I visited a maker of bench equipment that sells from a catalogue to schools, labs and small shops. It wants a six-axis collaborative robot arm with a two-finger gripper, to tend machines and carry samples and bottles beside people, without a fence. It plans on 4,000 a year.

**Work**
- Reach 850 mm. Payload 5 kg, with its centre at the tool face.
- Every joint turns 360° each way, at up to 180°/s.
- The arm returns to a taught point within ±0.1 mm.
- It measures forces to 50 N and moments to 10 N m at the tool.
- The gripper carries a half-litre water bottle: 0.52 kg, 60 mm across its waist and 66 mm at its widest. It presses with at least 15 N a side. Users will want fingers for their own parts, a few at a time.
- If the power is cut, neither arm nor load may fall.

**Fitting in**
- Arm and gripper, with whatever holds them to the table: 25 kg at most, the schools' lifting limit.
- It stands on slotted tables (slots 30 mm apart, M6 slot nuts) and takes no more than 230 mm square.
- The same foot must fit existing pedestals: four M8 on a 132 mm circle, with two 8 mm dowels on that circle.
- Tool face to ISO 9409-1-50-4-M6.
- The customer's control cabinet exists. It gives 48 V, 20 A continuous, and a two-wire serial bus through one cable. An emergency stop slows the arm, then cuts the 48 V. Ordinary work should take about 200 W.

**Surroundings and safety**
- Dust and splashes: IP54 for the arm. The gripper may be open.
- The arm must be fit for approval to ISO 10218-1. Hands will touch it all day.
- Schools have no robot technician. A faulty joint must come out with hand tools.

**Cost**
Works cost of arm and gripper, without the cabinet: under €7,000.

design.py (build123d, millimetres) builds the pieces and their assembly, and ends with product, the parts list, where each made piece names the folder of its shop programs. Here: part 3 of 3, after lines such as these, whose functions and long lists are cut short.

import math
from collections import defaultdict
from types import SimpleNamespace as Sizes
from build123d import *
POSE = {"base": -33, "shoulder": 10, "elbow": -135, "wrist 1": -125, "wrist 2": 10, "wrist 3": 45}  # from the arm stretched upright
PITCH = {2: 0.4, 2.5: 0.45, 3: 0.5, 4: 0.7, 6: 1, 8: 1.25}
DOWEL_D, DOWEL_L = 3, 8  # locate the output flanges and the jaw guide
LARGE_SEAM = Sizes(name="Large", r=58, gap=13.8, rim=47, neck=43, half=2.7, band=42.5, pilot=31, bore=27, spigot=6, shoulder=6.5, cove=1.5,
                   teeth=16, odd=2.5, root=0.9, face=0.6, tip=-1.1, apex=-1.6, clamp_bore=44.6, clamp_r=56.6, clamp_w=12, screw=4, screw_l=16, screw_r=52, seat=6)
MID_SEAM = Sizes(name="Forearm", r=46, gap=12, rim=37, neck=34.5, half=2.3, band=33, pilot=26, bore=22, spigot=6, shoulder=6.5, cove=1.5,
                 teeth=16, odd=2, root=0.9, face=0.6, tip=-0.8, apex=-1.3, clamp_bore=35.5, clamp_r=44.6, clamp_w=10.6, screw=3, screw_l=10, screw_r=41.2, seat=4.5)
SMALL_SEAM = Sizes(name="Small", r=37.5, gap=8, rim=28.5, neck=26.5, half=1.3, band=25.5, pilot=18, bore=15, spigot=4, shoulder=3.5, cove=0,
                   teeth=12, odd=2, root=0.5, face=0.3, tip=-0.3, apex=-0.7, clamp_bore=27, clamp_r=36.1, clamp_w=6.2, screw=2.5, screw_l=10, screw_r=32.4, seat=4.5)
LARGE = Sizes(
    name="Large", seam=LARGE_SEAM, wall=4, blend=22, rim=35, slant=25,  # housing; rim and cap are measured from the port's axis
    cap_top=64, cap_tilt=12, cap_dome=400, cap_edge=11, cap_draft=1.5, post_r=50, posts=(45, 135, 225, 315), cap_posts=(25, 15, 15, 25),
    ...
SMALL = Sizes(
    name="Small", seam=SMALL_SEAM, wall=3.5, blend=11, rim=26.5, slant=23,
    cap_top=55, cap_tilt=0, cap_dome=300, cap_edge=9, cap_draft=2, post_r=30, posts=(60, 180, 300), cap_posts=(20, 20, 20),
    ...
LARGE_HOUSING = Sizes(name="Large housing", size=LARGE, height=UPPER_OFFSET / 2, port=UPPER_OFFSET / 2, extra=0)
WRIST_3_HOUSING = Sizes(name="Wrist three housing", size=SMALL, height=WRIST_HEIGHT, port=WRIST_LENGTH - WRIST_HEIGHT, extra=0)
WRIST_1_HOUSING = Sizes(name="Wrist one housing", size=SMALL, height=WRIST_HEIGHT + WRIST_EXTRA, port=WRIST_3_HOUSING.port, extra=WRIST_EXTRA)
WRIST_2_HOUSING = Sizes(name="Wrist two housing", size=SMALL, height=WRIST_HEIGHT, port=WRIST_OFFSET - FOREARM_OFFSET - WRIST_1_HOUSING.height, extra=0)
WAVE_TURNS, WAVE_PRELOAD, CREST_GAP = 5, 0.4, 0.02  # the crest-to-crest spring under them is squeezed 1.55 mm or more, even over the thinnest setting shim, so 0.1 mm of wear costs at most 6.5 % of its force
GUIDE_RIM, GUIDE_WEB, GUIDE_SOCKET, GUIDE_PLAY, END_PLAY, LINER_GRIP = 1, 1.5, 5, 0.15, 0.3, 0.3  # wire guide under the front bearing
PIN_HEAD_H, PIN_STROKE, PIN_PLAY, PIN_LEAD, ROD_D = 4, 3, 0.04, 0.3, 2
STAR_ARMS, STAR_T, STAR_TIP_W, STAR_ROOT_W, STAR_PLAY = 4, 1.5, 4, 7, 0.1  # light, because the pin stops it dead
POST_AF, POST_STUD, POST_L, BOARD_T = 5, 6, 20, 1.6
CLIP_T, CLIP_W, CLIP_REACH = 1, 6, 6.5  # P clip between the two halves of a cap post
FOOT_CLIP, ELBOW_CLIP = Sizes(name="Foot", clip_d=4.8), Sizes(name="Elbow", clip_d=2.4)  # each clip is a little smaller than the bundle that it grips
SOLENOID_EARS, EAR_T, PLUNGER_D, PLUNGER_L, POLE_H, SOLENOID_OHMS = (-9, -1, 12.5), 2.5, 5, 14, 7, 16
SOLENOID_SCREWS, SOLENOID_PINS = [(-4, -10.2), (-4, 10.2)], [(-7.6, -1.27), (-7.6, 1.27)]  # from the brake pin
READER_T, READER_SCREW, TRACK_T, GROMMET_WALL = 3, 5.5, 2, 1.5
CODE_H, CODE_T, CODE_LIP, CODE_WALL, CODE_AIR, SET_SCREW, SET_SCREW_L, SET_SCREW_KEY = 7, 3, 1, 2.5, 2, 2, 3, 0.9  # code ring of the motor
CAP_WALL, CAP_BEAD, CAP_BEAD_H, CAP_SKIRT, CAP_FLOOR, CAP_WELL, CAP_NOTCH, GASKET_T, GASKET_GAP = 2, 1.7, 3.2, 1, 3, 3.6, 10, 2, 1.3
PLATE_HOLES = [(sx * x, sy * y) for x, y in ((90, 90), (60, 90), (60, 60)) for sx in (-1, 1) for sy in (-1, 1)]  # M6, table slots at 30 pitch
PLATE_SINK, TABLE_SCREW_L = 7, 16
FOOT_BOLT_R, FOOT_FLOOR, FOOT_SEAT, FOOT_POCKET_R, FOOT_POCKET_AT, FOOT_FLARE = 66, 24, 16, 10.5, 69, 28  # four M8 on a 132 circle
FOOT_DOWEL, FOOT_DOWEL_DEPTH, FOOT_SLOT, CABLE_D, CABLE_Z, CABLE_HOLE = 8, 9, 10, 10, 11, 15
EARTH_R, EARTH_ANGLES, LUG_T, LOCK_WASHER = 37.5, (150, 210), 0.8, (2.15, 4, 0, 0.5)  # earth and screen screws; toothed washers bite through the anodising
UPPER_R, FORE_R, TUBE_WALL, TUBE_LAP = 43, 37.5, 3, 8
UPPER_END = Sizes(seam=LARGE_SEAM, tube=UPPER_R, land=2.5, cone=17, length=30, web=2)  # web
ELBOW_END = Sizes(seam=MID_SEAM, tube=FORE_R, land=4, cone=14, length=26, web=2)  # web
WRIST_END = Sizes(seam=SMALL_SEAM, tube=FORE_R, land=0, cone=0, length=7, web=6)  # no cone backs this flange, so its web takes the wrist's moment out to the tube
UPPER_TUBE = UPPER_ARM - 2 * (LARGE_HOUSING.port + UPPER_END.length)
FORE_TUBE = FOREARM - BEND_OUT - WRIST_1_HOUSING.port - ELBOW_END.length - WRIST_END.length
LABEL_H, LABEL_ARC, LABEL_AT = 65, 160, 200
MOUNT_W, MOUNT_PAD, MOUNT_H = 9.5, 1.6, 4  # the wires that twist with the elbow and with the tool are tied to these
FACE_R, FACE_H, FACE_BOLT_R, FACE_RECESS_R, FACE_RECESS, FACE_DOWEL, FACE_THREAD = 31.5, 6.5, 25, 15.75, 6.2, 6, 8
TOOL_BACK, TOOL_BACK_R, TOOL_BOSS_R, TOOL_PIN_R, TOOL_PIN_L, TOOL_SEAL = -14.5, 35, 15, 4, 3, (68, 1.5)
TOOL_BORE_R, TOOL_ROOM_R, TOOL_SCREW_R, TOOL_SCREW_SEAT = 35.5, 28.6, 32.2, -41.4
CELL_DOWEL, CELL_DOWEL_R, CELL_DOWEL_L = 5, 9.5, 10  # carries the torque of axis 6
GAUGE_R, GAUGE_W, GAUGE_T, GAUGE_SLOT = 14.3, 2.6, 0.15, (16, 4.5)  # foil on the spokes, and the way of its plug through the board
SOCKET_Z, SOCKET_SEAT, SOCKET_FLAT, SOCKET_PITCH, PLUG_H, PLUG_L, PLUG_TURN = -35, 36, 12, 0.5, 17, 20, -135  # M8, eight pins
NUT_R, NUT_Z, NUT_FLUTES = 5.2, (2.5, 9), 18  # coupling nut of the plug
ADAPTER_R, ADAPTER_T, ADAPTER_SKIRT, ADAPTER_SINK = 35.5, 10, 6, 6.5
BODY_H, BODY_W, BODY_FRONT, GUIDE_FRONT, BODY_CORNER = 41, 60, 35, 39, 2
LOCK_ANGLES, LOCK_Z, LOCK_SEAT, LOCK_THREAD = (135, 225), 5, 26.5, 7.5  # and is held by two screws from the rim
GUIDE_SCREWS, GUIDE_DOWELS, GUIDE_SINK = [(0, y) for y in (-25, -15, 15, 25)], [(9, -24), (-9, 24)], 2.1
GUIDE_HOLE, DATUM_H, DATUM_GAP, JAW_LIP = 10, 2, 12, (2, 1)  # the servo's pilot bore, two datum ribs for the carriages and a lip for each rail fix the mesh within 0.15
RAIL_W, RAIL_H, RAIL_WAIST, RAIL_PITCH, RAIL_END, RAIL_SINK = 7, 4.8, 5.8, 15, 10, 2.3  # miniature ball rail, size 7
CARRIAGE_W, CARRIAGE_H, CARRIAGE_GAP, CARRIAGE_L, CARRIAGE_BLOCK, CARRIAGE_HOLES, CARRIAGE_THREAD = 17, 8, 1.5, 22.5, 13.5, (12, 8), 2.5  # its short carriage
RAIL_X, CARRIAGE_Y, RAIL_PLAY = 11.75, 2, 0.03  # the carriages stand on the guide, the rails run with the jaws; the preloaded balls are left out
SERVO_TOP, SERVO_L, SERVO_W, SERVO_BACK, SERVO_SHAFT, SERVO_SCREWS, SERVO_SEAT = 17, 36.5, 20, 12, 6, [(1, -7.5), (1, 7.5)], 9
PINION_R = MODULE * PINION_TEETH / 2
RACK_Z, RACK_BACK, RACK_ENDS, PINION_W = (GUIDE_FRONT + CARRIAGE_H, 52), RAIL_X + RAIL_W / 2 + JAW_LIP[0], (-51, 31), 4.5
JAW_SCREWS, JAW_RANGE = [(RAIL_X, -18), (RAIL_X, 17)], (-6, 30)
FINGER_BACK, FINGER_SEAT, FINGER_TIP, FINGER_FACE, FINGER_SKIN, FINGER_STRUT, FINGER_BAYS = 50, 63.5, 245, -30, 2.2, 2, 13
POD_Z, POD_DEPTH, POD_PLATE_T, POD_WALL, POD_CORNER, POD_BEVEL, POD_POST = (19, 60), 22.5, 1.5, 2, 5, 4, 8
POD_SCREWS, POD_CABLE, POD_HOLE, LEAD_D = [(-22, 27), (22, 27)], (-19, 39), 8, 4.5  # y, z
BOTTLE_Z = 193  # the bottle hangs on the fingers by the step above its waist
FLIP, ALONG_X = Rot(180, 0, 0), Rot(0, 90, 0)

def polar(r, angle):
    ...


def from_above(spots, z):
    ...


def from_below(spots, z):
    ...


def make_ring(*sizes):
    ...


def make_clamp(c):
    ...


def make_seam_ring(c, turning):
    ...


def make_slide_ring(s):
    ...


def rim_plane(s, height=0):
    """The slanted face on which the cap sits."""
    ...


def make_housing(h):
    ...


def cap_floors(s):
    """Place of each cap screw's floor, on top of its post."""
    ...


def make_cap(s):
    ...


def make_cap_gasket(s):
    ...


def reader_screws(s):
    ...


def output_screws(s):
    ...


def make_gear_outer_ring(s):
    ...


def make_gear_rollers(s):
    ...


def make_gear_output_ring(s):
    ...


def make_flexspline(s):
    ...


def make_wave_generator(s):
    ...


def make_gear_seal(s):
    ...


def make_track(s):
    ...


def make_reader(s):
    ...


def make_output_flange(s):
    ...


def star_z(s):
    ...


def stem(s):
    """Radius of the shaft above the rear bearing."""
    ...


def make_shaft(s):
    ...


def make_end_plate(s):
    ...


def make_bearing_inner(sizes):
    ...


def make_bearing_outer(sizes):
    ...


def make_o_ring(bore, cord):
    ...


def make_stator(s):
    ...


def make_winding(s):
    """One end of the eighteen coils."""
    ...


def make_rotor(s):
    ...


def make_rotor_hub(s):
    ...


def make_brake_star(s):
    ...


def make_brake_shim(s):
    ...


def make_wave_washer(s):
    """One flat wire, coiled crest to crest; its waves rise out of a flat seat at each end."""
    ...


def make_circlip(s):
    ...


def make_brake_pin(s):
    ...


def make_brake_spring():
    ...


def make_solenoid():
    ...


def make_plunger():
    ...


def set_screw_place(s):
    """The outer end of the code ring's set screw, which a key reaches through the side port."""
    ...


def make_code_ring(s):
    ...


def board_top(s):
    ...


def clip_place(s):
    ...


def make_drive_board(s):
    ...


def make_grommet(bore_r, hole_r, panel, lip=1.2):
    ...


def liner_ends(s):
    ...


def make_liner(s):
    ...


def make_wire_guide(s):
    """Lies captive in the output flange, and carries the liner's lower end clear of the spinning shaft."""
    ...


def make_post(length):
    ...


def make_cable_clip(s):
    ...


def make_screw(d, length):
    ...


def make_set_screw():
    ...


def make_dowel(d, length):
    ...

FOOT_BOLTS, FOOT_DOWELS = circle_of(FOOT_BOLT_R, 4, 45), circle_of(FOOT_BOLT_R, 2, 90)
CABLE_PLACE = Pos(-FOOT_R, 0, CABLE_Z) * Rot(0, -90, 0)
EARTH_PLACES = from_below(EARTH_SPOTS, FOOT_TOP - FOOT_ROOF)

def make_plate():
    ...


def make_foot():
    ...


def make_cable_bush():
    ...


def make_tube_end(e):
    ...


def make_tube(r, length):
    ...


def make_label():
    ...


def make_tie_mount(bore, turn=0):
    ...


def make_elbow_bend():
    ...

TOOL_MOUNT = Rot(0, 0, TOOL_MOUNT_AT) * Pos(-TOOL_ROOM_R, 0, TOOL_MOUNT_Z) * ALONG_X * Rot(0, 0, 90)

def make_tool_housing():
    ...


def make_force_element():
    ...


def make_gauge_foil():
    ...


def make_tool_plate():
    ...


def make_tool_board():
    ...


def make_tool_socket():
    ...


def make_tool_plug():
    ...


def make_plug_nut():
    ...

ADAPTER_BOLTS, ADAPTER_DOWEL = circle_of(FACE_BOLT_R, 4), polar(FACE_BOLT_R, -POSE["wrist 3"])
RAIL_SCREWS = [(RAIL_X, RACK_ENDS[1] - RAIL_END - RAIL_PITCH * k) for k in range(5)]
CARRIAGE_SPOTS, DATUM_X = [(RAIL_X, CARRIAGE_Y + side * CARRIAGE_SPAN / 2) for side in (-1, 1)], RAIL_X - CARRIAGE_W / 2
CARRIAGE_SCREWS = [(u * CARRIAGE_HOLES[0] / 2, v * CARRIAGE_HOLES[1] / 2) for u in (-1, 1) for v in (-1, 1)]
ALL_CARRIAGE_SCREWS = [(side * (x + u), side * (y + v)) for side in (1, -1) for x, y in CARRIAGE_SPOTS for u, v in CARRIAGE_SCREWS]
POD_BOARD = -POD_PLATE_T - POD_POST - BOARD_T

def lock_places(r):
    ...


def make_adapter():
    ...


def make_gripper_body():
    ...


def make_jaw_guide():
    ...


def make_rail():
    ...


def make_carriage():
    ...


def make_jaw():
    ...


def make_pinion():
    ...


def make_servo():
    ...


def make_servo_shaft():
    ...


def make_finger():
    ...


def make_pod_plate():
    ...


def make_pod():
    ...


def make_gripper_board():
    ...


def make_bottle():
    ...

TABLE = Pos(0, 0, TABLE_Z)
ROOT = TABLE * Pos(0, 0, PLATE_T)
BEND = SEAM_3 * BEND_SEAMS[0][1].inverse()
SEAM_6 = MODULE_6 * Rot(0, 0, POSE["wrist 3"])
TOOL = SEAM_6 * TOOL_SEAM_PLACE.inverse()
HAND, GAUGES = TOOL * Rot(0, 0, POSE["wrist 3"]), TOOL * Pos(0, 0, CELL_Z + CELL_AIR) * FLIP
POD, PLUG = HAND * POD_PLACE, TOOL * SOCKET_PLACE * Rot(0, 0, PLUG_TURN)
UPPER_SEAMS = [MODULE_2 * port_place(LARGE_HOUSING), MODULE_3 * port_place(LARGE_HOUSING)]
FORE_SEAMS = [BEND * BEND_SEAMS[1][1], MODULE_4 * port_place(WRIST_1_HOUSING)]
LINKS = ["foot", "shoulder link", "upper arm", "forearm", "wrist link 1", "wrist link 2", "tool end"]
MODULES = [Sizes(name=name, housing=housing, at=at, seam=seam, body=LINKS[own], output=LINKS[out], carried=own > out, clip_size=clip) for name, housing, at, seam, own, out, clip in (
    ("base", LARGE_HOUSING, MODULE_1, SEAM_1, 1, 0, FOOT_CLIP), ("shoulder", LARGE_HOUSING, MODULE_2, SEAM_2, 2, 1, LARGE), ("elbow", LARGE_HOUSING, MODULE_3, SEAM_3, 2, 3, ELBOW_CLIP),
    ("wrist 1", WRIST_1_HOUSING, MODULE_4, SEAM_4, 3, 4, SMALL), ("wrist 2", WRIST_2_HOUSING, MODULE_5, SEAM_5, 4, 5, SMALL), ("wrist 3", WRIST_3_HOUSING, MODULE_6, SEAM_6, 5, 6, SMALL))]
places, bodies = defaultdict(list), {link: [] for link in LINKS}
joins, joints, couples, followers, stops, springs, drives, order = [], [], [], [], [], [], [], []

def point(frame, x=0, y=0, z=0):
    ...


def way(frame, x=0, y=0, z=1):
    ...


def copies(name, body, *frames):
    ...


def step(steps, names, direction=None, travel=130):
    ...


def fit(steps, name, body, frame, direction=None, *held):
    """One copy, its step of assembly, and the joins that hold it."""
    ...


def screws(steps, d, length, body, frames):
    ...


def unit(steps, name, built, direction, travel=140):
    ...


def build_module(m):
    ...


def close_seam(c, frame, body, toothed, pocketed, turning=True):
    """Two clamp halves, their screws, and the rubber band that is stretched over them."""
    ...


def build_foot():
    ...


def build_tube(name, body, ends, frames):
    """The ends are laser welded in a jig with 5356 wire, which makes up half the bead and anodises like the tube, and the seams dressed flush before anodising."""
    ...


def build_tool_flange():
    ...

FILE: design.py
def build_gripper():
    """Built and tried on the bench. 0.4 N m on the pinion gives 28 N a jaw, of which about 25 reach the bottle; the servo's current limit keeps it to that.
    Its worm locks itself, so the flexed fingers keep their grip without power."""
    body, out, back, under, steps, guide = LINKS[-1], way(HAND), way(HAND, z=-1), way(POD, z=-1), [], []
    sides, jaws = {"far jaw": HAND, "near jaw": HAND * Rot(0, 0, 180)}, {}
    case = fit(steps, "Gripper body", body, HAND)
    for spot in GUIDE_DOWELS:
        fit(steps, "Locating dowel", body, HAND * Pos(*spot, BODY_FRONT - DOWEL_L / 2), out, (case, "press"))
    servo = copies("Gripper servo", body, HAND) + copies("Servo shaft", "pinion", HAND)
    step(steps, servo, out)
    fit(guide, "Jaw guide", body, HAND)
    step(guide, copies("Carriage", body, *(side * Pos(spot) for side in sides.values() for spot in CARRIAGE_SPOTS)), out)
    screws(guide, 2, 4, body, [HAND * p for p in from_below(ALL_CARRIAGE_SCREWS, BODY_FRONT + GUIDE_SINK)])  # with the carriages pushed against the ribs
    for name, side in sides.items():
        slide = []
        jaws[name] = fit(slide, "Rack jaw", name, side)
        fit(slide, "Rail", name, side, back)
        screws(slide, 2, 6, name, [side * p for p in from_below(RAIL_SCREWS, RACK_Z[0] - RAIL_H + RAIL_SINK)])
        unit(guide, name + " slide", slide, way(side, 0, 1, 0), 80)
        joints.append({"name": name, "type": "slide", "on": body, "moves": name, "at": point(side, RAIL_X, CARRIAGE_Y, RACK_Z[0] - RAIL_H / 2), "axis": way(side, 0, 1, 0), "range": list(JAW_RANGE)})
    unit(steps, "jaws", guide, out, 30)
    screws(steps, 3, 12, body, [HAND * p for p in from_above(GUIDE_SCREWS, GUIDE_FRONT + DATUM_H)])
    screws(steps, 2.5, 8, body, [HAND * p for p in from_below(SERVO_SCREWS, SERVO_SEAT)])  # once the guide has centred the servo
    pinion = fit(steps, "Pinion", "pinion", HAND, out, (servo[1], "glue"))
    joints.append({"name": "grip", "type": "hinge", "on": body, "moves": "pinion", "at": point(HAND, z=BODY_FRONT), "axis": out,
                   "range": [round(math.degrees(mm / PINION_R) - 0.5) for mm in JAW_RANGE], "holds_by": servo})
    drives.append({"joint": "grip", "by": servo, "rated": 0.4, "peak": 0.9, "speed": 180})
    couples.extend({"follows": name, "drive": "grip", "ratio": math.radians(PINION_R), "between": [jaw, pinion]} for name, jaw in jaws.items())
    rim = POD * Pos(0, 0, -POD_PLATE_T)
    fit(steps, "Pod plate", body, rim, under)
    step(steps, copies(f"Post {POD_POST}", body, *[rim * p for p in from_below(POD_SCREWS, 0)]), under)
    fit(steps, "Gripper board", body, POD * Pos(0, 0, POD_BOARD), under)
    pod = fit(steps, "Pod", body, rim, under)
    fit(steps, "Pod grommet", body, rim * Pos(*POD_CABLE, -POD_DEPTH), under, (pod, "snap"))
    screws(steps, 3, 8, body, [POD * p for p in from_below(POD_SCREWS, POD_BOARD - POD_WALL)])
    for name, side in sides.items():
        fit(steps, "Finger", name, side, out)
        screws(steps, 3, 16, name, [side * p for p in from_above(JAW_SCREWS, FINGER_SEAT)])
    return steps


def mount_gripper():
    body, out, bench = LINKS[-1], way(HAND), []
    adapter = fit(bench, "Gripper adapter", body, HAND)  # the dowel is pressed in on the bench, so that no press goes through the force sensor
    fit(bench, "Tool dowel", body, HAND * Pos(*ADAPTER_DOWEL, -5), way(HAND, z=-1), (adapter, "press"))
    unit(order, "dowelled adapter", bench, out, 40)
    screws(order, 6, 10, body, [HAND * p for p in from_above(ADAPTER_BOLTS, ADAPTER_T - ADAPTER_SINK)])
    unit(order, "gripper", build_gripper(), out, 40)
    for place in lock_places(LOCK_SEAT):
        screws(order, 4, 20, body, [HAND * place])
    step(order, copies("Tool plug", body, PLUG) + copies("Tool plug nut", body, PLUG), way(PLUG))

def build_arm():
    base, shoulder, elbow, *wrists = MODULES
    foot, up = LINKS[0], [0, 0, 1]
    plate = fit(order, "Mounting plate", foot, TABLE)
    screws(order, 6, TABLE_SCREW_L, foot, [ROOT * p for p in from_above(PLATE_HOLES, -PLATE_SINK)])
    for spot in FOOT_DOWELS:
        fit(order, "Foot dowel", foot, ROOT * Pos(*spot, -13), up, (plate, "press"))
    unit(order, "wired foot", build_foot(), up)
    screws(order, 8, 30, foot, [ROOT * p for p in from_above(FOOT_BOLTS, FOOT_SEAT)])
    unit(order, "base joint", build_module(base), up)
    close_seam(LARGE_SEAM, base.seam, foot, base.flange, "Foot-1")
    unit(order, "shoulder joint", build_module(shoulder), way(shoulder.seam))
    close_seam(LARGE_SEAM, shoulder.seam, base.body, shoulder.flange, base.case)
    tube, lower, upper = build_tube("Upper tube", shoulder.body, [("Upper tube end", UPPER_END)] * 2, UPPER_SEAMS)
    label = UPPER_SEAMS[0] * Pos(0, 0, UPPER_END.length) * Rot(0, 0, LABEL_AT)
    fit(tube, "Rating label", shoulder.body, label, way(label, *polar(1, LABEL_ARC / 2), 0), ("Upper tube-1", "glue"))
    unit(order, "upper arm tube", tube, way(UPPER_SEAMS[0]))
    close_seam(LARGE_SEAM, UPPER_SEAMS[0], shoulder.body, lower, shoulder.case, False)
    unit(order, "elbow joint", build_module(elbow), way(UPPER_SEAMS[0]))
    close_seam(LARGE_SEAM, UPPER_SEAMS[1], elbow.body, upper, elbow.case, False)
    bend = fit(order, "Elbow bend", elbow.output, BEND, way(BEND, z=-1))
    close_seam(LARGE_SEAM, elbow.seam, elbow.output, elbow.flange, bend)
    tube, lower, upper = build_tube("Forearm tube", elbow.output, [("Forearm elbow end", ELBOW_END), ("Forearm wrist end", WRIST_END)], FORE_SEAMS)
    fit(tube, "Tie mount", elbow.output, FORE_SEAMS[0] * Pos(-MID_SEAM.bore, 0, 2) * ALONG_X, way(FORE_SEAMS[0], z=-1), (lower, "glue"))
    unit(order, "forearm tube", tube, way(FORE_SEAMS[0]))
    close_seam(MID_SEAM, FORE_SEAMS[0], elbow.output, lower, bend, False)
    unit(order, "wrist 1 joint", build_module(wrists[0]), way(FORE_SEAMS[0]))
    close_seam(SMALL_SEAM, FORE_SEAMS[1], elbow.output, upper, wrists[0].case, False)
    for before, m in zip(wrists, wrists[1:]):
        unit(order, m.name + " joint", build_module(m), way(before.seam, z=-1), 60)
        close_seam(SMALL_SEAM, before.seam, m.body, before.flange, m.case)
    unit(order, "tool flange", build_tool_flange(), way(TOOL), 60)
    close_seam(SMALL_SEAM, SEAM_6, LINKS[-1], wrists[-1].flange, "Tool housing-1")
    for m in MODULES:
        s, top = m.housing.size, m.at * Pos(0, 0, m.housing.height)
        rest = s.cap_posts[s.posts.index(s.clip_at)] + m.housing.extra - s.clip_post - 2 * CLIP_T
        m.clip = fit(order, f"{m.clip_size.name} cable clip", m.body, m.at * clip_place(s), way(top))
        fit(order, f"Post {rest}", m.body, m.at * clip_place(s) * Pos(0, 0, 2 * CLIP_T), way(top))
        fit(order, f"{s.name} cap gasket", m.body, top * Location(rim_plane(s)), way(top))
        fit(order, f"{s.name} cap", m.body, top, way(top))
        order[-1]["travel"] = order[-2]["travel"] = 60
        screws(order, 3, 8, m.body, [top * floor * Pos(0, 0, CAP_FLOOR) for floor in cap_floors(s)])
    mount_gripper()
    held = HAND * Pos(0, 0, BOTTLE_Z)
    fit(order, "Bottle", "bottle", held * ALONG_X, way(held))
    joints.append({"name": "bottle", "type": "slide", "on": LINKS[-1], "moves": "bottle", "at": point(held), "axis": way(held), "range": [0, 100], "loose": True})


# ================================================================ wiring
# Supply: the control box gives 48 V through the foot cable: 4.2 A as a rule, 20 A without end and 36 A for a second. It holds the breaker (20 A) and the braking resistor,
#   and plans each move within those currents. At rated torque and full speed a large joint draws 10.6 A, a wrist 1.2 A and the tool 0.6 A;
#   shoulder and elbow lift the rated load at full speed with 14.3 A. The cable's earth core and its screen are screwed to the foot.
#   The two-channel emergency stop slows the arm and then cuts the rail; under 34 V each joint's 12 V stops, so that the springs lift all six brake pins.
# The rail and the RS-485 pair run as a chain: foot, base, shoulder, elbow, wrists 1 to 3, tool board. As far as the elbow each pole has three wires and three contacts of 9 A.
#   The wrists hang on the elbow's outlet J6, behind its slow 5 A fuse, and no wire or contact there bears less than 5 A.
#   Each link is held on both sides of the joint that it passes. Between those holds its fine-stranded wires lie loose, so that each twists by itself; elsewhere they are laid up.
# Drive board, one in each joint: J1 and J2 the chain; J3 the motor, from three half bridges (peak 20 A large, 4.8 A small); J4 the output encoder (3.3 V);
#   J5 the brake solenoid, soldered in (12 V, 0.75 A to pull in while the motor eases the star off the pin, then pulsed down to 0.19 A by Q7). It makes its own 12 V, 1 A and 3.3 V, 0.5 A.
#   U2 reads the motor's code ring from beside its rim; its trim for the oval field and its table of errors are set against the output encoder.
#   A second processor, U7, watches the first, and can shut the bridges and drop the brake (Q8) alone. Both store the joint's turn and angle;
#   if the angle differs at the next start, the joint has been moved by force, and its turn must be confirmed before it runs.
# Tool board: reads the strain gauges of the force element at J3 (2.8 V), and gives switched 24 V, 1 A, two inputs, two protected outputs and a serial pair to the M8 socket.
# Gripper board: takes 24 V and the serial pair from the socket by the outside lead, and gives the servo 12 V, 1 A and its data line. The servo's worm holds the grip when the rail is cut.
BUS_NETS = [("+48V", "red"), ("GND", "black"), ("BUS_A", "white"), ("BUS_B", "grey")]
TRUNK_WIRES = 3
TRUNK_NETS = [*[BUS_NETS[0]] * TRUNK_WIRES, BUS_NETS[2], *[BUS_NETS[1]] * TRUNK_WIRES, BUS_NETS[3]]
BREAKER_AMPS, FUSE_AMPS = 20, 5
CHAIN_AMPS = {"base": 18.5, "shoulder": 14.8, "elbow": 4.2, "wrist 1": 3, "wrist 2": 1.8, "wrist 3": 0.6}  # what each joint passes on
TRUNK_WIRE, FOREARM_WIRE, WRIST_WIRE, BUS_WIRE = (f"AWG{gauge} flex PTFE" for gauge in (20, 22, 24, 26))
EARTH_NETS = [("PE", "green-yellow"), ("SCREEN", "black")]
READER_NETS = [("+3V3", "red"), ("GND", "black"), ("ENC_CLK", "yellow"), ("ENC_DATA", "green")]
TOOL_NETS = [("TOOL_A", "white"), ("TOOL_B", "brown"), ("DI1", "green"), ("DI0", "yellow"), ("+24V", "grey"), ("DO1", "pink"), ("DO0", "blue"), ("GND", "red")]
GAUGE_NETS = [("+EXC", "red"), *((f"CELL{n}", "white") for n in range(8)), ("MID", "blue"), ("HEAT", "yellow"), ("GND", "black")]
SERVO_NETS = [("GND", "black"), ("+12V", "red"), ("SERVO", "yellow")]
LEAD_PINS = [5, 8, 1, 2]  # of the M8 plug
# free lengths of the runs
LENGTHS = {"to the bush": 185, "from the bush": 26, "earth": 95, "foot cable": 300, "base to shoulder": 238, "out of the shoulder": 49, "upper tube": 295, "into the elbow": 49,
           "elbow": 295, "forearm tube": 283, "into the wrist": 42, "wrist 1 to wrist 2": 198, "wrist 2 to wrist 3": 178, "wrist 3 to tool": 200, "tool plug": 65,
           "Large shaft plug": 52, "Fused shaft plug": 42, "Small shaft plug": 35, "Large port plug": 58, "Small port plug": 46, "Large motor": 58, "Small motor": 70, "Large encoder": 115, "Small encoder": 95,
           "gauges": 24, "tool socket": 70, "to the loop": 125, "loop": 208, "from the grommet": 7, "gripper lead": 23, "servo": 15}
# above a drive board: from the plug to the clip, and from there to the axis
CLIP_WAYS = {"Large": ([(33, -8, 33), (37, -17, 27)], [(17, -35, 22), (6, -22, 29), (0, -7, 29)]),
             "Fused": ([(9, -43, 22), (20, -39, 20)], [(35, -17, 22), (22, -6, 29), (7, 0, 29)]),
             "Small": ([(-18, 12, 22), (-23.5, 10, 16)], [(-19, -12, 13), (-9, -13, 20), (-2, -5, 22)])}
TOOL_WAYS = [(14, 21, -30), (14, 13, -37), (3, -6, -37), (-7, -19, -35)], [(-20, 1, -35), (-10, 7, -37), (-2, 3, -43)]
TIE_OFFSET, SOCKET_WAY = 2.5, [(21, 4, -36), (17, 17, -36), (7, 17, -36), (8, 4, -38)]
FOOT_CABLE_WAY = [point(TABLE, *p) for p in ((-225, -60, 8), (-170, -28, 30), (-115, -3, 30))]
LEAD_WAY, LEAD_TAPE = [(20, -45, 0), (-10, -42, 12), (-33, -22, 14), (-38, 0, 13)], 150  # round the gripper, to a tape on the adapter's rim
LEAD_LOOP = [(-34, 28, -26), (-42, 26, -46), (-63, 20, -55), (-85, 15, -48), (-92, 10, -22), (-86, 2, 6), (-68, -14, 33)]


def plugged(board, ref, threaded=False):
    """threaded: the housing is wider than the wires' way, and goes on after them."""
    return {"board": board, "ref": ref, "fitted_in_place": threaded}


def leaving(copy, by, frame, at, out, row, pitch):
    return {"on": copy, "by": by, "at": point(frame, *at), "out": way(frame, *out), "row": way(frame, *row), "pitch": pitch}


def wires(nets, size, amps=0.05, thin=None):
    """Pin to pin from end a to end b; only supply and phase wires carry the current, and those of one net share it."""
    heavy = [net[0] in "+GUVW" for net, _ in nets]
    return [[net, f"a.{n}", f"b.{n}", f"{size if loaded else thin or size} {colour}", round(amps / nets.count((net, colour)), 2) if loaded else 0.02]
            for n, ((net, colour), loaded) in enumerate(zip(nets, heavy), 1)]


def harness(name, after, a, b, points, cores, length=None, **run):
    return {"name": name, "after": after, "ends": {"a": a, "b": b}, "runs": [{"via": ["a", LENGTHS[length or name], *points, "b"], **run}], "wires": cores}


def shaft_side(m, threaded=False, fused=False):
    """J1 or the fused outlet, its wires' way to the clip on a cap post, and from there over to the axis and out through the liner."""
    s = m.housing.size
    kind, ref = ("Fused", "J6") if fused else (s.name, "J1")
    (before, after), deck, (low, high) = CLIP_WAYS[kind], m.at * Pos(0, 0, board_top(s)), liner_ends(s)
    eye = m.at * clip_place(s) * Pos(-CLIP_REACH, 0, m.clip_size.clip_d / 2 + CLIP_T)
    return Sizes(end=plugged(m.board, ref, threaded), hold={"by": m.clip, "at": point(eye), "along": way(eye, 0, -1 if kind == "Large" else 1, 0)},
                 length=LENGTHS[f"{kind} shaft plug"], before=[point(deck, *p) for p in before],
                 after=[*(point(deck, *p) for p in after), point(deck, z=s.plug_h - 3), point(m.at, z=high), point(m.at, z=low)])


def port_side(m):
    """J2, and its wires' way over to a tie at the board's flat."""
    s = m.housing.size
    (x, y), deck, rise = s.port_plug, m.at * Pos(0, 0, board_top(s)), s.board_flat + TIE_OFFSET
    return Sizes(end=plugged(m.board, "J2"), hold={"tie": m.board, "at": point(deck, rise, s.tie_at, -BOARD_T / 2), "along": way(deck, 0, -1, -1)},
                 length=LENGTHS[f"{s.name} port plug"], before=[point(deck, (x + rise) / 2, y, s.plug_h + 9), point(deck, rise - 3, s.tie_at + 6, s.plug_h - 4)],
                 after=[point(m.at, rise + 5, 0, star_z(s) + 2)])


def tool_side():
    tie = TOOL * TOOL_MOUNT * Pos(0, 0, MOUNT_H + TIE_OFFSET)
    before, after = ([point(TOOL, *p) for p in points] for points in TOOL_WAYS)
    return Sizes(end=plugged("Tool board-1", "J1"), hold={"tie": "Tool tie mount-1", "at": point(tie), "along": way(tie, 1, 0, 0)},
                 length=LENGTHS["tool plug"], before=before, after=after)


def twisted(*via):
    return {"via": list(via), "cover": "twisted"}


def link(name, after, a, b, size, amps, tube=None, turning=True):
    """From plug to hold, loose across a joint or laid up along a tube, and from hold to plug."""
    holds, middle = {"first": a.hold, "last": b.hold}, [["first", LENGTHS.get(name), *a.after, *b.after[::-1], "last"]]
    if tube:
        holds |= tube.holds
        start, along, end = (LENGTHS[part] for part in tube.parts)
        first = ["first", start, *a.after, *tube.way, "low"]
        middle = [first if turning else twisted(*first), twisted("low", along, "high"), twisted("high", end, "last")]
    return {"name": name, "after": after, "ends": {"a": a.end, "b": b.end}, "holds": holds, "wires": wires(TRUNK_NETS if size == TRUNK_WIRE else BUS_NETS, size, amps, BUS_WIRE),
            "runs": [twisted("a", a.length, *a.before, "first"), *middle, twisted("last", b.length, *b.before[::-1], "b")]}


def joint_harnesses(m):
    s, after = m.housing.size, m.posts[0]
    top, (x, y), rise = board_top(s), s.motor_plug, s.board_flat + 4
    coils = leaving(m.winding, "lead", m.at, (s.stator_r - 1.6, -2, s.stack[1] + s.coil / 2 + 0.5), (1, 0, 0), (0, -1, 0), s.coil / 2 + 0.3)
    phases = [(rise + 2, -3, s.deck)]
    phases += [(rise + 6, y / 2, top - 8)] if s is LARGE else [(rise + 4, y / 2, top - 8), (rise - 3, y / 1.5, top + 8), ((x + rise) / 2 - 2, 0.85 * y, top + s.plug_h + 7)]
    reader = leaving(m.reader, "lead", m.at, (s.bolt_r, 0, s.gear_low), (0, 0, 1), (0, 1, 0), 0.7)
    climb = [(s.bolt_r, 0, s.seat), (s.bolt_r, 0, s.seat + s.web + 2), (rise, 4, s.deck), (rise - 2, 1, top + 4), ((s.reader_plug[0] + rise - 2) / 2, 0, top + 12)]
    return [harness(f"{m.name} motor", after, coils, plugged(m.board, "J3"), [point(m.at, *p) for p in phases],
                    wires(list(zip("UVW", ("brown", "blue", "orange"))), s.phase_wire, s.phase_amps), f"{s.name} motor"),
            harness(f"{m.name} encoder", after, reader, plugged(m.board, "J4", True), [point(m.at, *p) for p in climb], wires(READER_NETS, "AWG30 PTFE"), f"{s.name} encoder", cover="sleeve")]


def foot_harness():
    bush, base, cores = ROOT * CABLE_PLACE, shaft_side(MODULES[0], True), wires(TRUNK_NETS, "0.75 mm2 flex PTFE", BREAKER_AMPS, "0.14 mm2 flex PTFE")
    later = {"after": "@base joint"}
    ends = {"box": {"by": "open", "at": FOOT_CABLE_WAY[0], "out": [3, 2, 2]}, "a": {"by": "strip", "at": point(bush, z=-34), "along": way(bush, z=-1)}, "b": base.end | later}
    runs = [["box", LENGTHS["to the bush"], *FOOT_CABLE_WAY[1:], "bush", LENGTHS["from the bush"], "a"],
            ["a", LENGTHS["foot cable"], point(ROOT, -10, 0, CABLE_Z + 12), *base.after[::-1], "clip"], twisted("clip", base.length, *base.before[::-1], "b")]
    for n, ((net, colour), place) in enumerate(zip(EARTH_NETS, EARTH_PLACES), 1):
        ends[net] = {"on": f"Lock washer-{n}", "by": "ring M4", "at": point(ROOT * place, z=LOCK_WASHER[3]), "out": [1, 0, 0], "row": way(place)}
        runs.append(["a", LENGTHS["earth"], net])
        cores.append([net, f"a.{len(TRUNK_NETS) + n}", f"{net}.1", f"0.75 mm2 {colour}", 0])
    return {"name": "foot cable", "after": "Lock washer-1", "ends": ends, "runs": runs, "wires": cores,
            "holds": {"bush": {"by": "Cable bush-1", "at": point(bush, z=-8), "along": way(bush, z=-1)}, "clip": base.hold | later},
            "cables": [{"kind": "10x0.75 screened PTFE robot cable", "d": CABLE_D, "from": "box", "to": "a",  # the tenth core is the screen's drain wire
                        "cores": [[net, str(n), str(n), colour + " 0.14 mm2" * net.startswith("BUS"), wire[-1]] for n, ((net, colour), wire) in enumerate(zip(TRUNK_NETS + EARTH_NETS, cores), 1)]}]}


def chain_harnesses():
    base, shoulder, elbow, first, second, third = MODULES
    upper = Sizes(parts=("out of the shoulder", "upper tube", "into the elbow"), way=[],
                  holds={name: {"by": "tape", "on": f"Upper tube end-{n}", "at": point(seam, *polar(3 - LARGE_SEAM.bore, 50), 2), "along": way(UPPER_SEAMS[0])}
                         for n, (name, seam) in enumerate(zip(("low", "high"), UPPER_SEAMS), 1)})
    fore = Sizes(parts=("elbow", "forearm tube", "into the wrist"), way=[point(BEND, 15, 0, 22)],
                 holds={"low": {"tie": "Tie mount-1", "at": point(FORE_SEAMS[0], MOUNT_H + TIE_OFFSET - MID_SEAM.bore, 0, 2), "along": way(FORE_SEAMS[0])},
                        "high": {"by": "tape", "on": "Forearm wrist end-1", "at": point(FORE_SEAMS[1], 0, TIE_OFFSET - SMALL_SEAM.bore, 2), "along": way(FORE_SEAMS[0])}})
    last, later = shaft_side(third, True), {"after": "@tool flange"}
    last.end, last.hold = last.end | later, last.hold | later
    wrists = link("elbow to wrist 1", "@forearm tube", shaft_side(elbow, fused=True), port_side(first), FOREARM_WIRE, CHAIN_AMPS["elbow"], fore)
    wrists["wires"][0][0] = "+48V_FUSED>+48V"  # behind the fuse it is the wrists' rail
    return [foot_harness(),
            link("base to shoulder", "@shoulder joint", port_side(base), shaft_side(shoulder, True), TRUNK_WIRE, CHAIN_AMPS["base"]),
            link("shoulder to elbow", "@upper arm tube", port_side(shoulder), port_side(elbow), TRUNK_WIRE, CHAIN_AMPS["shoulder"], upper, False), wrists,
            link("wrist 1 to wrist 2", "@wrist 2 joint", shaft_side(first, True), port_side(second), WRIST_WIRE, CHAIN_AMPS["wrist 1"]),
            link("wrist 2 to wrist 3", "@wrist 3 joint", shaft_side(second, True), port_side(third), WRIST_WIRE, CHAIN_AMPS["wrist 2"]),
            link("wrist 3 to tool", "Tool tie mount-1", last, tool_side(), WRIST_WIRE, CHAIN_AMPS["wrist 3"])]


def tool_harnesses():
    socket = leaving("Tool socket-1", "lead", TOOL, (TOOL_ROOM_R - 0.5, 0, SOCKET_Z), (-1, 0, 0), (0, -1, 0), 0.85)
    grommet = POD * Pos(*POD_CABLE, -POD_PLATE_T - POD_DEPTH)
    rim = HAND * Rot(0, 0, LEAD_TAPE) * Pos(ADAPTER_R + LEAD_D / 2 + 0.1, 0, ADAPTER_T / 4)
    nets = [TOOL_NETS[pin - 1] for pin in LEAD_PINS]
    lead = harness("gripper lead", "Tool plug-1", {"by": "strip", "at": point(grommet, z=8), "along": way(grommet), "body": LINKS[-1]}, plugged("Gripper board-1", "J1", True) | {"after": "Gripper board-1"},
                   [point(grommet, -4, 5, 16)], wires(nets, "AWG26 PTFE", 0.5))
    lead["ends"]["plug"] = {"on": "Tool socket-1", "drawn": "Tool plug-1", "by": "M8 8", "at": point(PLUG, PLUG_L, 0, PLUG_H - 1), "out": way(PLUG, 1, 0, 0)}
    lead["holds"] = {"tape": {"by": "tape", "on": "Gripper adapter-1", "at": point(rim), "along": way(rim, 0, -0.5, -1)},
                     "grommet": {"by": "Pod grommet-1", "at": point(grommet, z=POD_WALL / 2), "along": way(grommet)}}
    lead["runs"].insert(0, ["plug", LENGTHS["to the loop"], *(point(HAND, *p) for p in LEAD_WAY), "tape",
                            LENGTHS["loop"], *(point(HAND, *p) for p in LEAD_LOOP), "grommet", LENGTHS["from the grommet"], "a"])
    lead["cables"] = [{"kind": "4x0.14 robot cable", "d": LEAD_D, "from": "plug", "to": "a",
                       "cores": [[net, str(pin), str(n), colour, wire[-1]] for n, (pin, (net, colour), wire) in enumerate(zip(LEAD_PINS, nets, lead["wires"]), 1)]}]
    servo = leaving("Gripper servo-1", "lead", HAND, (SERVO_TOP - SERVO_L, 3, SERVO_BACK + 13), (-1, 0, 0), (0, 1, 0), 1.25)
    gauges = leaving("Gauge foil-1", "lead", GAUGES, (-GAUGE_R, 0, GAUGE_T), (0, 0, 1), (0, 1, 0), 0.7)
    return [harness("gauges", "Tool board-1", gauges, plugged("Tool board-1", "J3"), [point(GAUGES, -GAUGE_R, 0, 8), point(GAUGES, 3 - GAUGE_R, 0, 13)], wires(GAUGE_NETS, "AWG32 PTFE", 0.02)),
            harness("tool socket", "Tool socket-1", socket, plugged("Tool board-1", "J2", True), [point(TOOL, *p) for p in SOCKET_WAY], wires(TOOL_NETS, "AWG28 PTFE", 1)), lead,
            harness("servo", "Gripper board-1", servo, plugged("Gripper board-1", "J2"), [], wires(SERVO_NETS, "AWG26 PTFE", 0.6))]


def build_harnesses():
    return [*chain_harnesses(), *(h for m in MODULES for h in joint_harnesses(m)), *tool_harnesses()]


# ================================================================ what each piece is
def made(name, material, finish, **more):
    return {name: {"folder": name.lower().replace(" ", "_"), "material": material, "finish": finish, **more}}


def bought(name, what, material, finish, grams, **more):
    return {name: {"bought": what, "material": material, "finish": finish, "grams": grams, **more}}


def threads(d, depth, frames, male=False, pitch=None):
    return [{"male": male, "d": d, "pitch": pitch or PITCH[d], "from": point(frame), "to": point(frame, z=-depth)} for frame in frames]


WROUGHT, STRONG, CAST = "aluminium 6061-T6", "aluminium 7075-T6", "aluminium A356"
GREY, BLUE, BLACK = "#77736c paint", "#a9cbe0 plastic", "black anodised"


def module_pieces(s):
    n, k, w = s.name, int(s is SMALL), s.wave
    shaft, encoder = f"{2 * s.rear[0]:g}", f"absolute magnetic encoder, ring {2 * s.seal_r:g} and reader, 20 bit, 3.3 V"
    pieces = {
        **made(f"{n} cap", "PP", BLUE), **made(f"{n} cap gasket", "foam", "black foam"), **made(f"{n} slide ring", "PTFE", "#55575a plastic"),
        **made(f"{n} output flange", STRONG, "aluminium"), **made(f"{n} hollow shaft", "alloy steel 42CrMo4", "bright steel"),
        **made(f"{n} wire guide", "acetal (POM)", "white plastic"), **made(f"{n} seam band", "rubber NBR", "black rubber"),
        **made(f"{n} end plate", "sintered steel", "blackened steel"), **made(f"{n} rotor hub", "steel C45", "bright steel"), **made(f"{n} brake pin", "alloy steel 42CrMo4", "bright steel"),
        **made(f"{n} brake star", "stainless spring steel 301", "stainless steel"), **made(f"{n} wire liner", "acetal (POM)", "white plastic"), **made(f"{n} drive board", "FR4", "green"),
        **bought(f"{n} gear outer ring", s.gear, "bearing steel", "grey steel", (500, 165)[k], threads=threads(2, 5, from_below(reader_screws(s), s.gear_low))),
        **bought(f"{n} crossed rollers", s.gear, "bearing steel", "bright steel", (27, 6)[k]),
        **bought(f"{n} flexspline", s.gear, "alloy steel", "bright steel", (110, 35)[k]),
        **bought(f"{n} gear output ring", s.gear, "bearing steel", "bright steel", (310, 95)[k], threads=threads(s.bolt, 2 * s.bolt + 0.5, from_below(output_screws(s), s.ring_low))),
        **bought(f"{n} wave generator", s.gear, "bearing steel", "bright steel", (110, 22)[k]),
        **bought(f"{n} gear seal", f"radial shaft seal {2 * s.ring_r:g} x {2 * s.seal_r:g}, NBR", "rubber NBR", "black rubber", (6, 2)[k]),
        **bought(f"{n} output track", encoder, "steel with bonded ferrite", "black", (20, 8)[k]),
        **bought(f"{n} output reader", encoder, "potted circuit board", "green", 2),
        **bought(f"{n} stator", s.motor, "laminated silicon steel", "steel", (290, 69)[k]),
        **bought(f"{n} winding", s.motor, "copper, potted", "copper", (85, 21.5)[k]),
        **bought(f"{n} rotor", s.motor, "steel ring with neodymium magnets", "nickel", (150, 49)[k]),
        **made(f"{n} brake shim", "phosphor bronze", "bronze"),
        **bought(f"{n} wave washer", f"crest-to-crest wave spring {2 * w.radii[0]:g} x {2 * w.radii[1]:g} x {w.t}, {WAVE_TURNS} turns of {w.count} waves, free height {w.free}, {w.force} N at {w.high} mm",
                 "spring steel", "blackened steel", (7.6, 2.7)[k], flexible=True),
        **bought(f"{n} circlip", f"external circlip DIN 471 {shaft} x {s.clip[1]}", "spring steel", "blackened steel", (3.3, 0.8)[k], flexible=True),
        **bought(f"{n} code ring", f"encoder magnet, diametral NdFeB N35SH ring {2 * s.code_r:g} x {2 * s.magnet_bore:g} x {CODE_T}, on a set screw hub, bore {shaft}", "aluminium with a neodymium magnet", "nickel", (27, 9)[k],
                 threads=threads(SET_SCREW, CODE_WALL, [set_screw_place(s) * Pos(0, 0, CODE_WALL - SET_SCREW_L)])),
        **bought(f"{n} grommet", f"rubber grommet, bore {2 * s.liner_r:g}, for a {BOARD_T} panel", "rubber EPDM", "black rubber", (0.9, 0.5)[k]),
        f"{n} gear gasket": {"bought": f"ORING {s.gasket[0]}x{s.gasket[1]}"}}
    for name, (inner, outer, _, width), grams in (("front", s.front, (33, 18)[k]), ("rear", s.rear, (26, 8)[k])):
        for ring, share in (("inner", 0.4), ("outer", 0.6)):
            pieces |= bought(f"{n} {name} bearing {ring} ring", f"thin section ball bearing {2 * inner:g} x {2 * outer:g} x {width}, sealed, clearance C3", "bearing steel", "bright steel", round(grams * share, 1))
    return pieces


SCREW_SIZES = [(2, 4), (2, 6), (2.5, 6), (2.5, 8), (2.5, 10), (3, 8), (3, 10), (3, 12), (3, 16), (3, 25), (4, 12), (4, 16), (4, 20), (4, 35), (6, 10), (6, 16), (8, 30)]
POST_SIZES = [8, 10, 15, 20, 25]
SOLENOID = f"push solenoid 12 V, {SOLENOID_OHMS} ohm, cone pole, captive plunger, 9 W to pull in, 0.6 W to hold, 1.4 N at stroke {PIN_STROKE}, 0.85 N at 90 C, for board mounting"
SERVO = "bus servo worm gear motor 12 V, self-locking, 0.4 N m, stall 0.9 N m, 30 rpm, with pilot and long shaft"
ANGLED_PLUG = "angled cable plug M8 A, 8 pins, 30 V, 1.5 A"
BALL_RAIL = f"miniature linear ball guide MGN7C, two carriages on a rail {RACK_ENDS[1] - RACK_ENDS[0]} long, light preload, greased"


def all_pieces():
    pieces = module_pieces(LARGE) | module_pieces(SMALL)
    for name in ("Large housing", "Wrist one housing", "Wrist two housing", "Wrist three housing", "Elbow bend"):
        pieces |= made(name, CAST, GREY)
    for name in ("Mounting plate", "Foot", "Upper tube", "Upper tube end", "Forearm tube", "Forearm elbow end", "Forearm wrist end", "Tool housing", "Gripper adapter"):
        pieces |= made(name, WROUGHT, "aluminium")
    for c in (LARGE_SEAM, MID_SEAM, SMALL_SEAM):
        pieces |= made(f"{c.name} clamp half", STRONG, "aluminium") | made(f"{c.name} tube band", "rubber NBR", "black rubber")
    for name in ("Tie mount", "Tool tie mount"):
        pieces |= bought(name, f"self-adhesive cable tie mount {MOUNT_W} x {MOUNT_W}", "PA6", "white plastic", 0.2)
    for s in (FOOT_CLIP, LARGE, ELBOW_CLIP, SMALL):
        pieces |= bought(f"{s.name} cable clip", f"P clip for a {s.clip_d} mm bundle, hole M3", "PA6", "white plastic", 0.2)
    for d, length in SCREW_SIZES:
        pieces[f"Screw M{d}x{length}"] = {"bought": f"ISO4762 M{d}x{length}", "finish": "zinc steel"}
    for length in POST_SIZES:
        pieces |= bought(f"Post {length}", f"slim spacer post M3 x {length}, stud and tapped end, {POST_AF} across flats", "brass", "nickel", round(0.18 * length, 1),
                         threads=threads(3, POST_STUD, [Location()], True) + threads(3, POST_STUD, [Pos(0, 0, length)]))
    return pieces | {
        **made("Brake spring", "spring steel", "steel"),
        **made("Tool plate", STRONG, "aluminium"), **made("Force element", STRONG, "aluminium"), **made("Tool board", "FR4", "green"),
        **made("Gripper body", WROUGHT, BLACK), **made("Jaw guide", WROUGHT, BLACK), **made("Rack jaw", "sintered steel", "blackened steel"), **made("Pinion", "brass C360", "brass"),
        **made("Finger", "PETG", "#77777a plastic"), **made("Pod plate", "aluminium 5052-H32", BLACK), **made("Pod", "ABS", "#1b1d20 plastic"), **made("Gripper board", "FR4", "green"),
        **bought("Brake solenoid", SOLENOID, "steel and copper", "zinc steel", 14, threads=threads(2, EAR_T, from_above(SOLENOID_SCREWS, POST_L))),
        **bought("Solenoid plunger", SOLENOID, "steel", "bright steel", 2.4),
        **bought("Gripper servo", SERVO, "plastic case, steel gears", "black plastic", 42, threads=threads(2.5, 6.5, from_below(SERVO_SCREWS, SERVO_BACK))),
        **bought("Servo shaft", SERVO, "steel", "bright steel", 5),
        **bought("Rail", BALL_RAIL, "bearing steel", "blackened steel", 18),
        **bought("Carriage", BALL_RAIL, "bearing steel", "blackened steel", 10, threads=threads(2, CARRIAGE_THREAD, from_below(CARRIAGE_SCREWS, GUIDE_FRONT))),
        **bought("Tool socket", "circular connector M8 A, 8 pins, panel, front mount, 30 V, 1.5 A", "brass", "nickel", 5, threads=threads(8, 7.5, [Location()], True, SOCKET_PITCH) + threads(8, 7, [Pos(0, 0, 9)], True, 1)),
        **bought("Tool plug", ANGLED_PLUG, "PUR and brass", "black plastic", 7), **bought("Tool plug nut", ANGLED_PLUG, "brass", "nickel", 2, threads=threads(8, NUT_Z[1] - NUT_Z[0], [Pos(0, 0, NUT_Z[1])], pitch=1)),
        **bought("Cable bush", f"strain relief bush for a {CABLE_D} mm cable", "rubber EPDM", "black rubber", 4),
        **bought("Pod grommet", f"strain relief grommet for a {LEAD_D} mm cable", "rubber EPDM", "black rubber", 0.3),
        **bought("Gauge foil", "strain gauge set on one foil, eight half bridges of 1 kohm, a matched unstrained half bridge and a thermistor, with leads", "polyimide plastic", "#c07a20 plastic", 0.1),
        **bought("Bottle", "bottle of water, 500 ml", "PET", "clear", 515, prop=True),
        **bought("Lock washer", "toothed lock washer DIN 6797 A 4.3", "spring steel", "zinc steel", 0.1),
        **bought("Setting shim", f"shim ring DIN 988 {2 * LARGE.rear[0]:g} x {2 * LARGE.washer_r:g} x {LARGE.wave.shim}", "steel", "bright steel", 2.6),
        **bought("Rating label", "self-adhesive polyester label", "PET", "white plastic", 1),
        "Tool seal": {"bought": f"ORING {TOOL_SEAL[0]}x{TOOL_SEAL[1]}"}, "Foot dowel": {"bought": "ISO2338 8x20"}, "Tool dowel": {"bought": "ISO2338 6x12"},
        "Hub dowel": {"bought": f"ISO2338 {CELL_DOWEL}x{CELL_DOWEL_L}"}, "Locating dowel": {"bought": f"ISO2338 {DOWEL_D}x{DOWEL_L}"},
        "Set screw": {"bought": f"ISO4026 M{SET_SCREW}x{SET_SCREW_L}"}}


def placed(name, piece):
    return [place * piece for place in places[name]]


if __name__ == "__main__":
    build_arm()
    assembly = Compound(children=[
        *placed("Mounting plate", make_plate()),  # Mounting plate
        *placed("Foot", make_foot()),  # Foot
        *placed("Foot dowel", make_dowel(FOOT_DOWEL, 20)),  # Foot dowel
        *placed("Cable bush", make_cable_bush()),  # Cable bush
        *placed("Large housing", make_housing(LARGE_HOUSING)),  # Large housing
        *placed("Wrist one housing", make_housing(WRIST_1_HOUSING)),  # Wrist one housing
        *placed("Wrist two housing", make_housing(WRIST_2_HOUSING)),  # Wrist two housing
        *placed("Wrist three housing", make_housing(WRIST_3_HOUSING)),  # Wrist three housing
        *placed("Upper tube", make_tube(UPPER_R, UPPER_TUBE)),  # Upper tube
        *placed("Upper tube end", make_tube_end(UPPER_END)),  # Upper tube end
        *placed("Rating label", make_label()),  # Rating label
        *placed("Tie mount", make_tie_mount(MID_SEAM.bore)),  # Tie mount
        *placed("Tool tie mount", make_tie_mount(TOOL_ROOM_R, 90)),  # Tool tie mount
        *placed("Lock washer", make_ring(*LOCK_WASHER)),  # Lock washer
        *placed("Elbow bend", make_elbow_bend()),  # Elbow bend
        *placed("Forearm tube", make_tube(FORE_R, FORE_TUBE)),  # Forearm tube
        *placed("Forearm elbow end", make_tube_end(ELBOW_END)),  # Forearm elbow end
        *placed("Forearm wrist end", make_tube_end(WRIST_END)),  # Forearm wrist end
        *placed("Large clamp half", make_clamp(LARGE_SEAM)),  # Large clamp half
        *placed("Large seam band", make_seam_ring(LARGE_SEAM, True)),  # Large seam band
        *placed("Large tube band", make_seam_ring(LARGE_SEAM, False)),  # Large tube band
        *placed("Forearm clamp half", make_clamp(MID_SEAM)),  # Forearm clamp half
        *placed("Forearm tube band", make_seam_ring(MID_SEAM, False)),  # Forearm tube band
        *placed("Small clamp half", make_clamp(SMALL_SEAM)),  # Small clamp half
        *placed("Small seam band", make_seam_ring(SMALL_SEAM, True)),  # Small seam band

        *placed("Small tube band", make_seam_ring(SMALL_SEAM, False)),  # Small tube band
        *placed("Large cap", make_cap(LARGE)),  # Large cap
        *placed("Large cap gasket", make_cap_gasket(LARGE)),  # Large cap gasket
        *placed("Large slide ring", make_slide_ring(LARGE)),  # Large slide ring
        *placed("Large output flange", make_output_flange(LARGE)),  # Large output flange
        *placed("Large gear outer ring", make_gear_outer_ring(LARGE)),  # Large gear outer ring
        *placed("Large crossed rollers", make_gear_rollers(LARGE)),  # Large crossed rollers
        *placed("Large gear output ring", make_gear_output_ring(LARGE)),  # Large gear output ring
        *placed("Large flexspline", make_flexspline(LARGE)),  # Large flexspline
        *placed("Large wave generator", make_wave_generator(LARGE)),  # Large wave generator
        *placed("Large gear seal", make_gear_seal(LARGE)),  # Large gear seal
        *placed("Large output track", make_track(LARGE)),  # Large output track
        *placed("Large output reader", make_reader(LARGE)),  # Large output reader
        *placed("Large hollow shaft", make_shaft(LARGE)),  # Large hollow shaft
        *placed("Large end plate", make_end_plate(LARGE)),  # Large end plate
        *placed("Large stator", make_stator(LARGE)),  # Large stator
        *placed("Large winding", make_winding(LARGE)),  # Large winding
        *placed("Large rotor", make_rotor(LARGE)),  # Large rotor
        *placed("Large rotor hub", make_rotor_hub(LARGE)),  # Large rotor hub
        *placed("Large brake shim", make_brake_shim(LARGE)),  # Large brake shim
        *placed("Large brake star", make_brake_star(LARGE)),  # Large brake star
        *placed("Large wave washer", make_wave_washer(LARGE)),  # Large wave washer
        *placed("Setting shim", make_ring(stem(LARGE) + STAR_PLAY, LARGE.washer_r, 0, LARGE.wave.shim)),  # Setting shim
        *placed("Large circlip", make_circlip(LARGE)),  # Large circlip
        *placed("Large code ring", make_code_ring(LARGE)),  # Large code ring
        *placed("Large drive board", make_drive_board(LARGE)),  # Large drive board
        *placed("Large wire liner", make_liner(LARGE)),  # Large wire liner
        *placed("Large wire guide", make_wire_guide(LARGE)),  # Large wire guide
        *placed("Large gear gasket", make_o_ring(*LARGE.gasket)),  # Large gear gasket
        *placed("Large grommet", make_grommet(LARGE.liner_r - LINER_GRIP, LARGE.liner_r + GROMMET_WALL, BOARD_T)),  # Large grommet
        *placed("Large front bearing inner ring", make_bearing_inner(LARGE.front)),  # Large front bearing inner ring
        *placed("Large front bearing outer ring", make_bearing_outer(LARGE.front)),  # Large front bearing outer ring
        *placed("Large rear bearing inner ring", make_bearing_inner(LARGE.rear)),  # Large rear bearing inner ring
        *placed("Large rear bearing outer ring", make_bearing_outer(LARGE.rear)),  # Large rear bearing outer ring
        *placed("Small cap", make_cap(SMALL)),  # Small cap
        *placed("Small cap gasket", make_cap_gasket(SMALL)),  # Small cap gasket
        *placed("Small slide ring", make_slide_ring(SMALL)),  # Small slide ring
        *placed("Small output flange", make_output_flange(SMALL)),  # Small output flange
        *placed("Small gear outer ring", make_gear_outer_ring(SMALL)),  # Small gear outer ring
        *placed("Small crossed rollers", make_gear_rollers(SMALL)),  # Small crossed rollers
        *placed("Small gear output ring", make_gear_output_ring(SMALL)),  # Small gear output ring
        *placed("Small flexspline", make_flexspline(SMALL)),  # Small flexspline
        *placed("Small wave generator", make_wave_generator(SMALL)),  # Small wave generator
        *placed("Small gear seal", make_gear_seal(SMALL)),  # Small gear seal
        *placed("Small output track", make_track(SMALL)),  # Small output track
        *placed("Small output reader", make_reader(SMALL)),  # Small output reader
        *placed("Small hollow shaft", make_shaft(SMALL)),  # Small hollow shaft
        *placed("Small end plate", make_end_plate(SMALL)),  # Small end plate
        *placed("Small stator", make_stator(SMALL)),  # Small stator
        *placed("Small winding", make_winding(SMALL)),  # Small winding
        *placed("Small rotor", make_rotor(SMALL)),  # Small rotor
        *placed("Small rotor hub", make_rotor_hub(SMALL)),  # Small rotor hub
        *placed("Small brake shim", make_brake_shim(SMALL)),  # Small brake shim
        *placed("Small brake star", make_brake_star(SMALL)),  # Small brake star
        *placed("Small wave washer", make_wave_washer(SMALL)),  # Small wave washer
        *placed("Small circlip", make_circlip(SMALL)),  # Small circlip
        *placed("Small code ring", make_code_ring(SMALL)),  # Small code ring
        *placed("Small drive board", make_drive_board(SMALL)),  # Small drive board
        *placed("Small wire liner", make_liner(SMALL)),  # Small wire liner
        *placed("Small wire guide", make_wire_guide(SMALL)),  # Small wire guide
        *placed("Small gear gasket", make_o_ring(*SMALL.gasket)),  # Small gear gasket
        *placed("Small grommet", make_grommet(SMALL.liner_r - LINER_GRIP, SMALL.liner_r + GROMMET_WALL, BOARD_T)),  # Small grommet
        *placed("Small front bearing inner ring", make_bearing_inner(SMALL.front)),  # Small front bearing inner ring
        *placed("Small front bearing outer ring", make_bearing_outer(SMALL.front)),  # Small front bearing outer ring
        *placed("Small rear bearing inner ring", make_bearing_inner(SMALL.rear)),  # Small rear bearing inner ring
        *placed("Small rear bearing outer ring", make_bearing_outer(SMALL.rear)),  # Small rear bearing outer ring
        *placed("Foot cable clip", make_cable_clip(FOOT_CLIP)),  # Foot cable clip
        *placed("Large cable clip", make_cable_clip(LARGE)),  # Large cable clip
        *placed("Elbow cable clip", make_cable_clip(ELBOW_CLIP)),  # Elbow cable clip
        *placed("Small cable clip", make_cable_clip(SMALL)),  # Small cable clip
        *placed("Large brake pin", make_brake_pin(LARGE)),  # Large brake pin
        *placed("Small brake pin", make_brake_pin(SMALL)),  # Small brake pin
        *placed("Brake spring", make_brake_spring()),  # Brake spring
        *placed("Brake solenoid", make_solenoid()),  # Brake solenoid
        *placed("Solenoid plunger", make_plunger()),  # Solenoid plunger
        *placed("Tool housing", make_tool_housing()),  # Tool housing
        *placed("Force element", make_force_element()),  # Force element
        *placed("Gauge foil", make_gauge_foil()),  # Gauge foil
        *placed("Hub dowel", make_dowel(CELL_DOWEL, CELL_DOWEL_L)),  # Hub dowel
        *placed("Tool plate", make_tool_plate()),  # Tool plate
        *placed("Tool seal", make_o_ring(*TOOL_SEAL)),  # Tool seal
        *placed("Tool board", make_tool_board()),  # Tool board
        *placed("Tool socket", make_tool_socket()),  # Tool socket
        *placed("Tool plug", make_tool_plug()),  # Tool plug
        *placed("Tool plug nut", make_plug_nut()),  # Tool plug nut
        *placed("Tool dowel", make_dowel(FACE_DOWEL, 12)),  # Tool dowel
        *placed("Gripper adapter", make_adapter()),  # Gripper adapter
        *placed("Gripper body", make_gripper_body()),  # Gripper body
        *placed("Gripper servo", make_servo()),  # Gripper servo
        *placed("Servo shaft", make_servo_shaft()),  # Servo shaft
        *placed("Pinion", make_pinion()),  # Pinion
        *placed("Jaw guide", make_jaw_guide()),  # Jaw guide
        *placed("Carriage", make_carriage()),  # Carriage
        *placed("Rail", make_rail()),  # Rail
        *placed("Rack jaw", make_jaw()),  # Rack jaw
        *placed("Finger", make_finger()),  # Finger
        *placed("Bottle", make_bottle()),  # Bottle
        *placed("Pod plate", make_pod_plate()),  # Pod plate
        *placed("Pod", make_pod()),  # Pod
        *placed("Gripper board", make_gripper_board()),  # Gripper board
        *placed("Pod grommet", make_grommet(LEAD_D / 2, POD_HOLE / 2, POD_WALL)),  # Pod grommet
        *placed("Locating dowel", make_dowel(DOWEL_D, DOWEL_L)),  # Locating dowel
        *placed("Set screw", make_set_screw()),  # Set screw
        *placed("Post 8", make_post(8)),  # Post 8
        *placed("Post 10", make_post(10)),  # Post 10
        *placed("Post 15", make_post(15)),  # Post 15
        *placed("Post 20", make_post(20)),  # Post 20
        *placed("Post 25", make_post(25)),  # Post 25
        *placed("Screw M2x4", make_screw(2, 4)),  # Screw M2x4
        *placed("Screw M2x6", make_screw(2, 6)),  # Screw M2x6
        *placed("Screw M2.5x6", make_screw(2.5, 6)),  # Screw M2.5x6
        *placed("Screw M2.5x8", make_screw(2.5, 8)),  # Screw M2.5x8
        *placed("Screw M2.5x10", make_screw(2.5, 10)),  # Screw M2.5x10
        *placed("Screw M3x8", make_screw(3, 8)),  # Screw M3x8
        *placed("Screw M3x10", make_screw(3, 10)),  # Screw M3x10
        *placed("Screw M3x12", make_screw(3, 12)),  # Screw M3x12
        *placed("Screw M3x16", make_screw(3, 16)),  # Screw M3x16
        *placed("Screw M3x25", make_screw(3, 25)),  # Screw M3x25
        *placed("Screw M4x12", make_screw(4, 12)),  # Screw M4x12
        *placed("Screw M4x16", make_screw(4, 16)),  # Screw M4x16
        *placed("Screw M4x20", make_screw(4, 20)),  # Screw M4x20
        *placed("Screw M4x35", make_screw(4, 35)),  # Screw M4x35
        *placed("Screw M6x10", make_screw(6, 10)),  # Screw M6x10
        *placed("Screw M6x16", make_screw(6, 16)),  # Screw M6x16
        *placed("Screw M8x30", make_screw(8, 30)),  # Screw M8x30
    ])
    product = {
        "name": "Six-axis collaborative robot arm with two-finger gripper",
        "yearly": 4000,
        "pieces": all_pieces(), "bodies": bodies, "joins": joins,
        "joints": sorted(joints, key=lambda joint: joint["name"] not in POSE),
        "couples": couples, "followers": followers, "stops": stops, "springs": springs, "drives": drives,
        "tools": [{"on": "Tool plate-1", "at": point(TOOL), "payload_kg": 5}],
        "harnesses": build_harnesses(),
        "order": order,
        "show": [{"move": {"shoulder": 9, "elbow": 17, "wrist 1": 26}, "seconds": 0.7},
                 {"move": {"base": 60, "shoulder": -15, "elbow": 55, "wrist 1": 40, "wrist 2": 35}, "seconds": 1.3},
                 {"move": {"wrist 3": -105}, "seconds": 0.9},
                 {"move": {"base": 15, "shoulder": 9, "elbow": 17, "wrist 1": 26, "wrist 2": -20, "wrist 3": 0}, "seconds": 1.2},
                 {"move": {"base": 0, "shoulder": 0, "elbow": 0, "wrist 1": 0, "wrist 2": 0}, "seconds": 0.8},
                 {"move": {"grip": -45}, "seconds": 0.4},
                 {"move": {"base": -6, "shoulder": 15, "elbow": -9, "wrist 1": 6, "wrist 2": 6, "bottle": 100}, "seconds": 0.7},
                 {"move": {"grip": 110}, "seconds": 1.3}],
        "stands": False, "mounted": ["Mounting plate-1", *(f"Screw M6x{TABLE_SCREW_L}-{n}" for n, _ in enumerate(PLATE_HOLES, 1))],
        # 20.6 kg of arm with 6 m of cable, of which only the first 0.2 m is drawn, and an estimated 1.55 kg of plate and 0.55 kg of gripper
        # IP54 and the 5 kg are the arm's, at its tool face; the gripper is open, and its printed fingers are meant for the bottle
        "spec": {"grams": 22700, "volts": 48, "watts": 200, "ip": 54, "mates": [["Tool plate-1", "PCD 50"], ["Foot-1", "PCD 132"]],
                 "loads": [{"on": "Tool plate-1", "newtons": 50, "way": [0, 0, -1], "at": point(TOOL)}],
                 "work": [{"drive": "grip", "by": "motor", "out": "far jaw", "travel": JAW_RANGE[1] - JAW_RANGE[0], "newtons": 15, "rated": 400}]}}
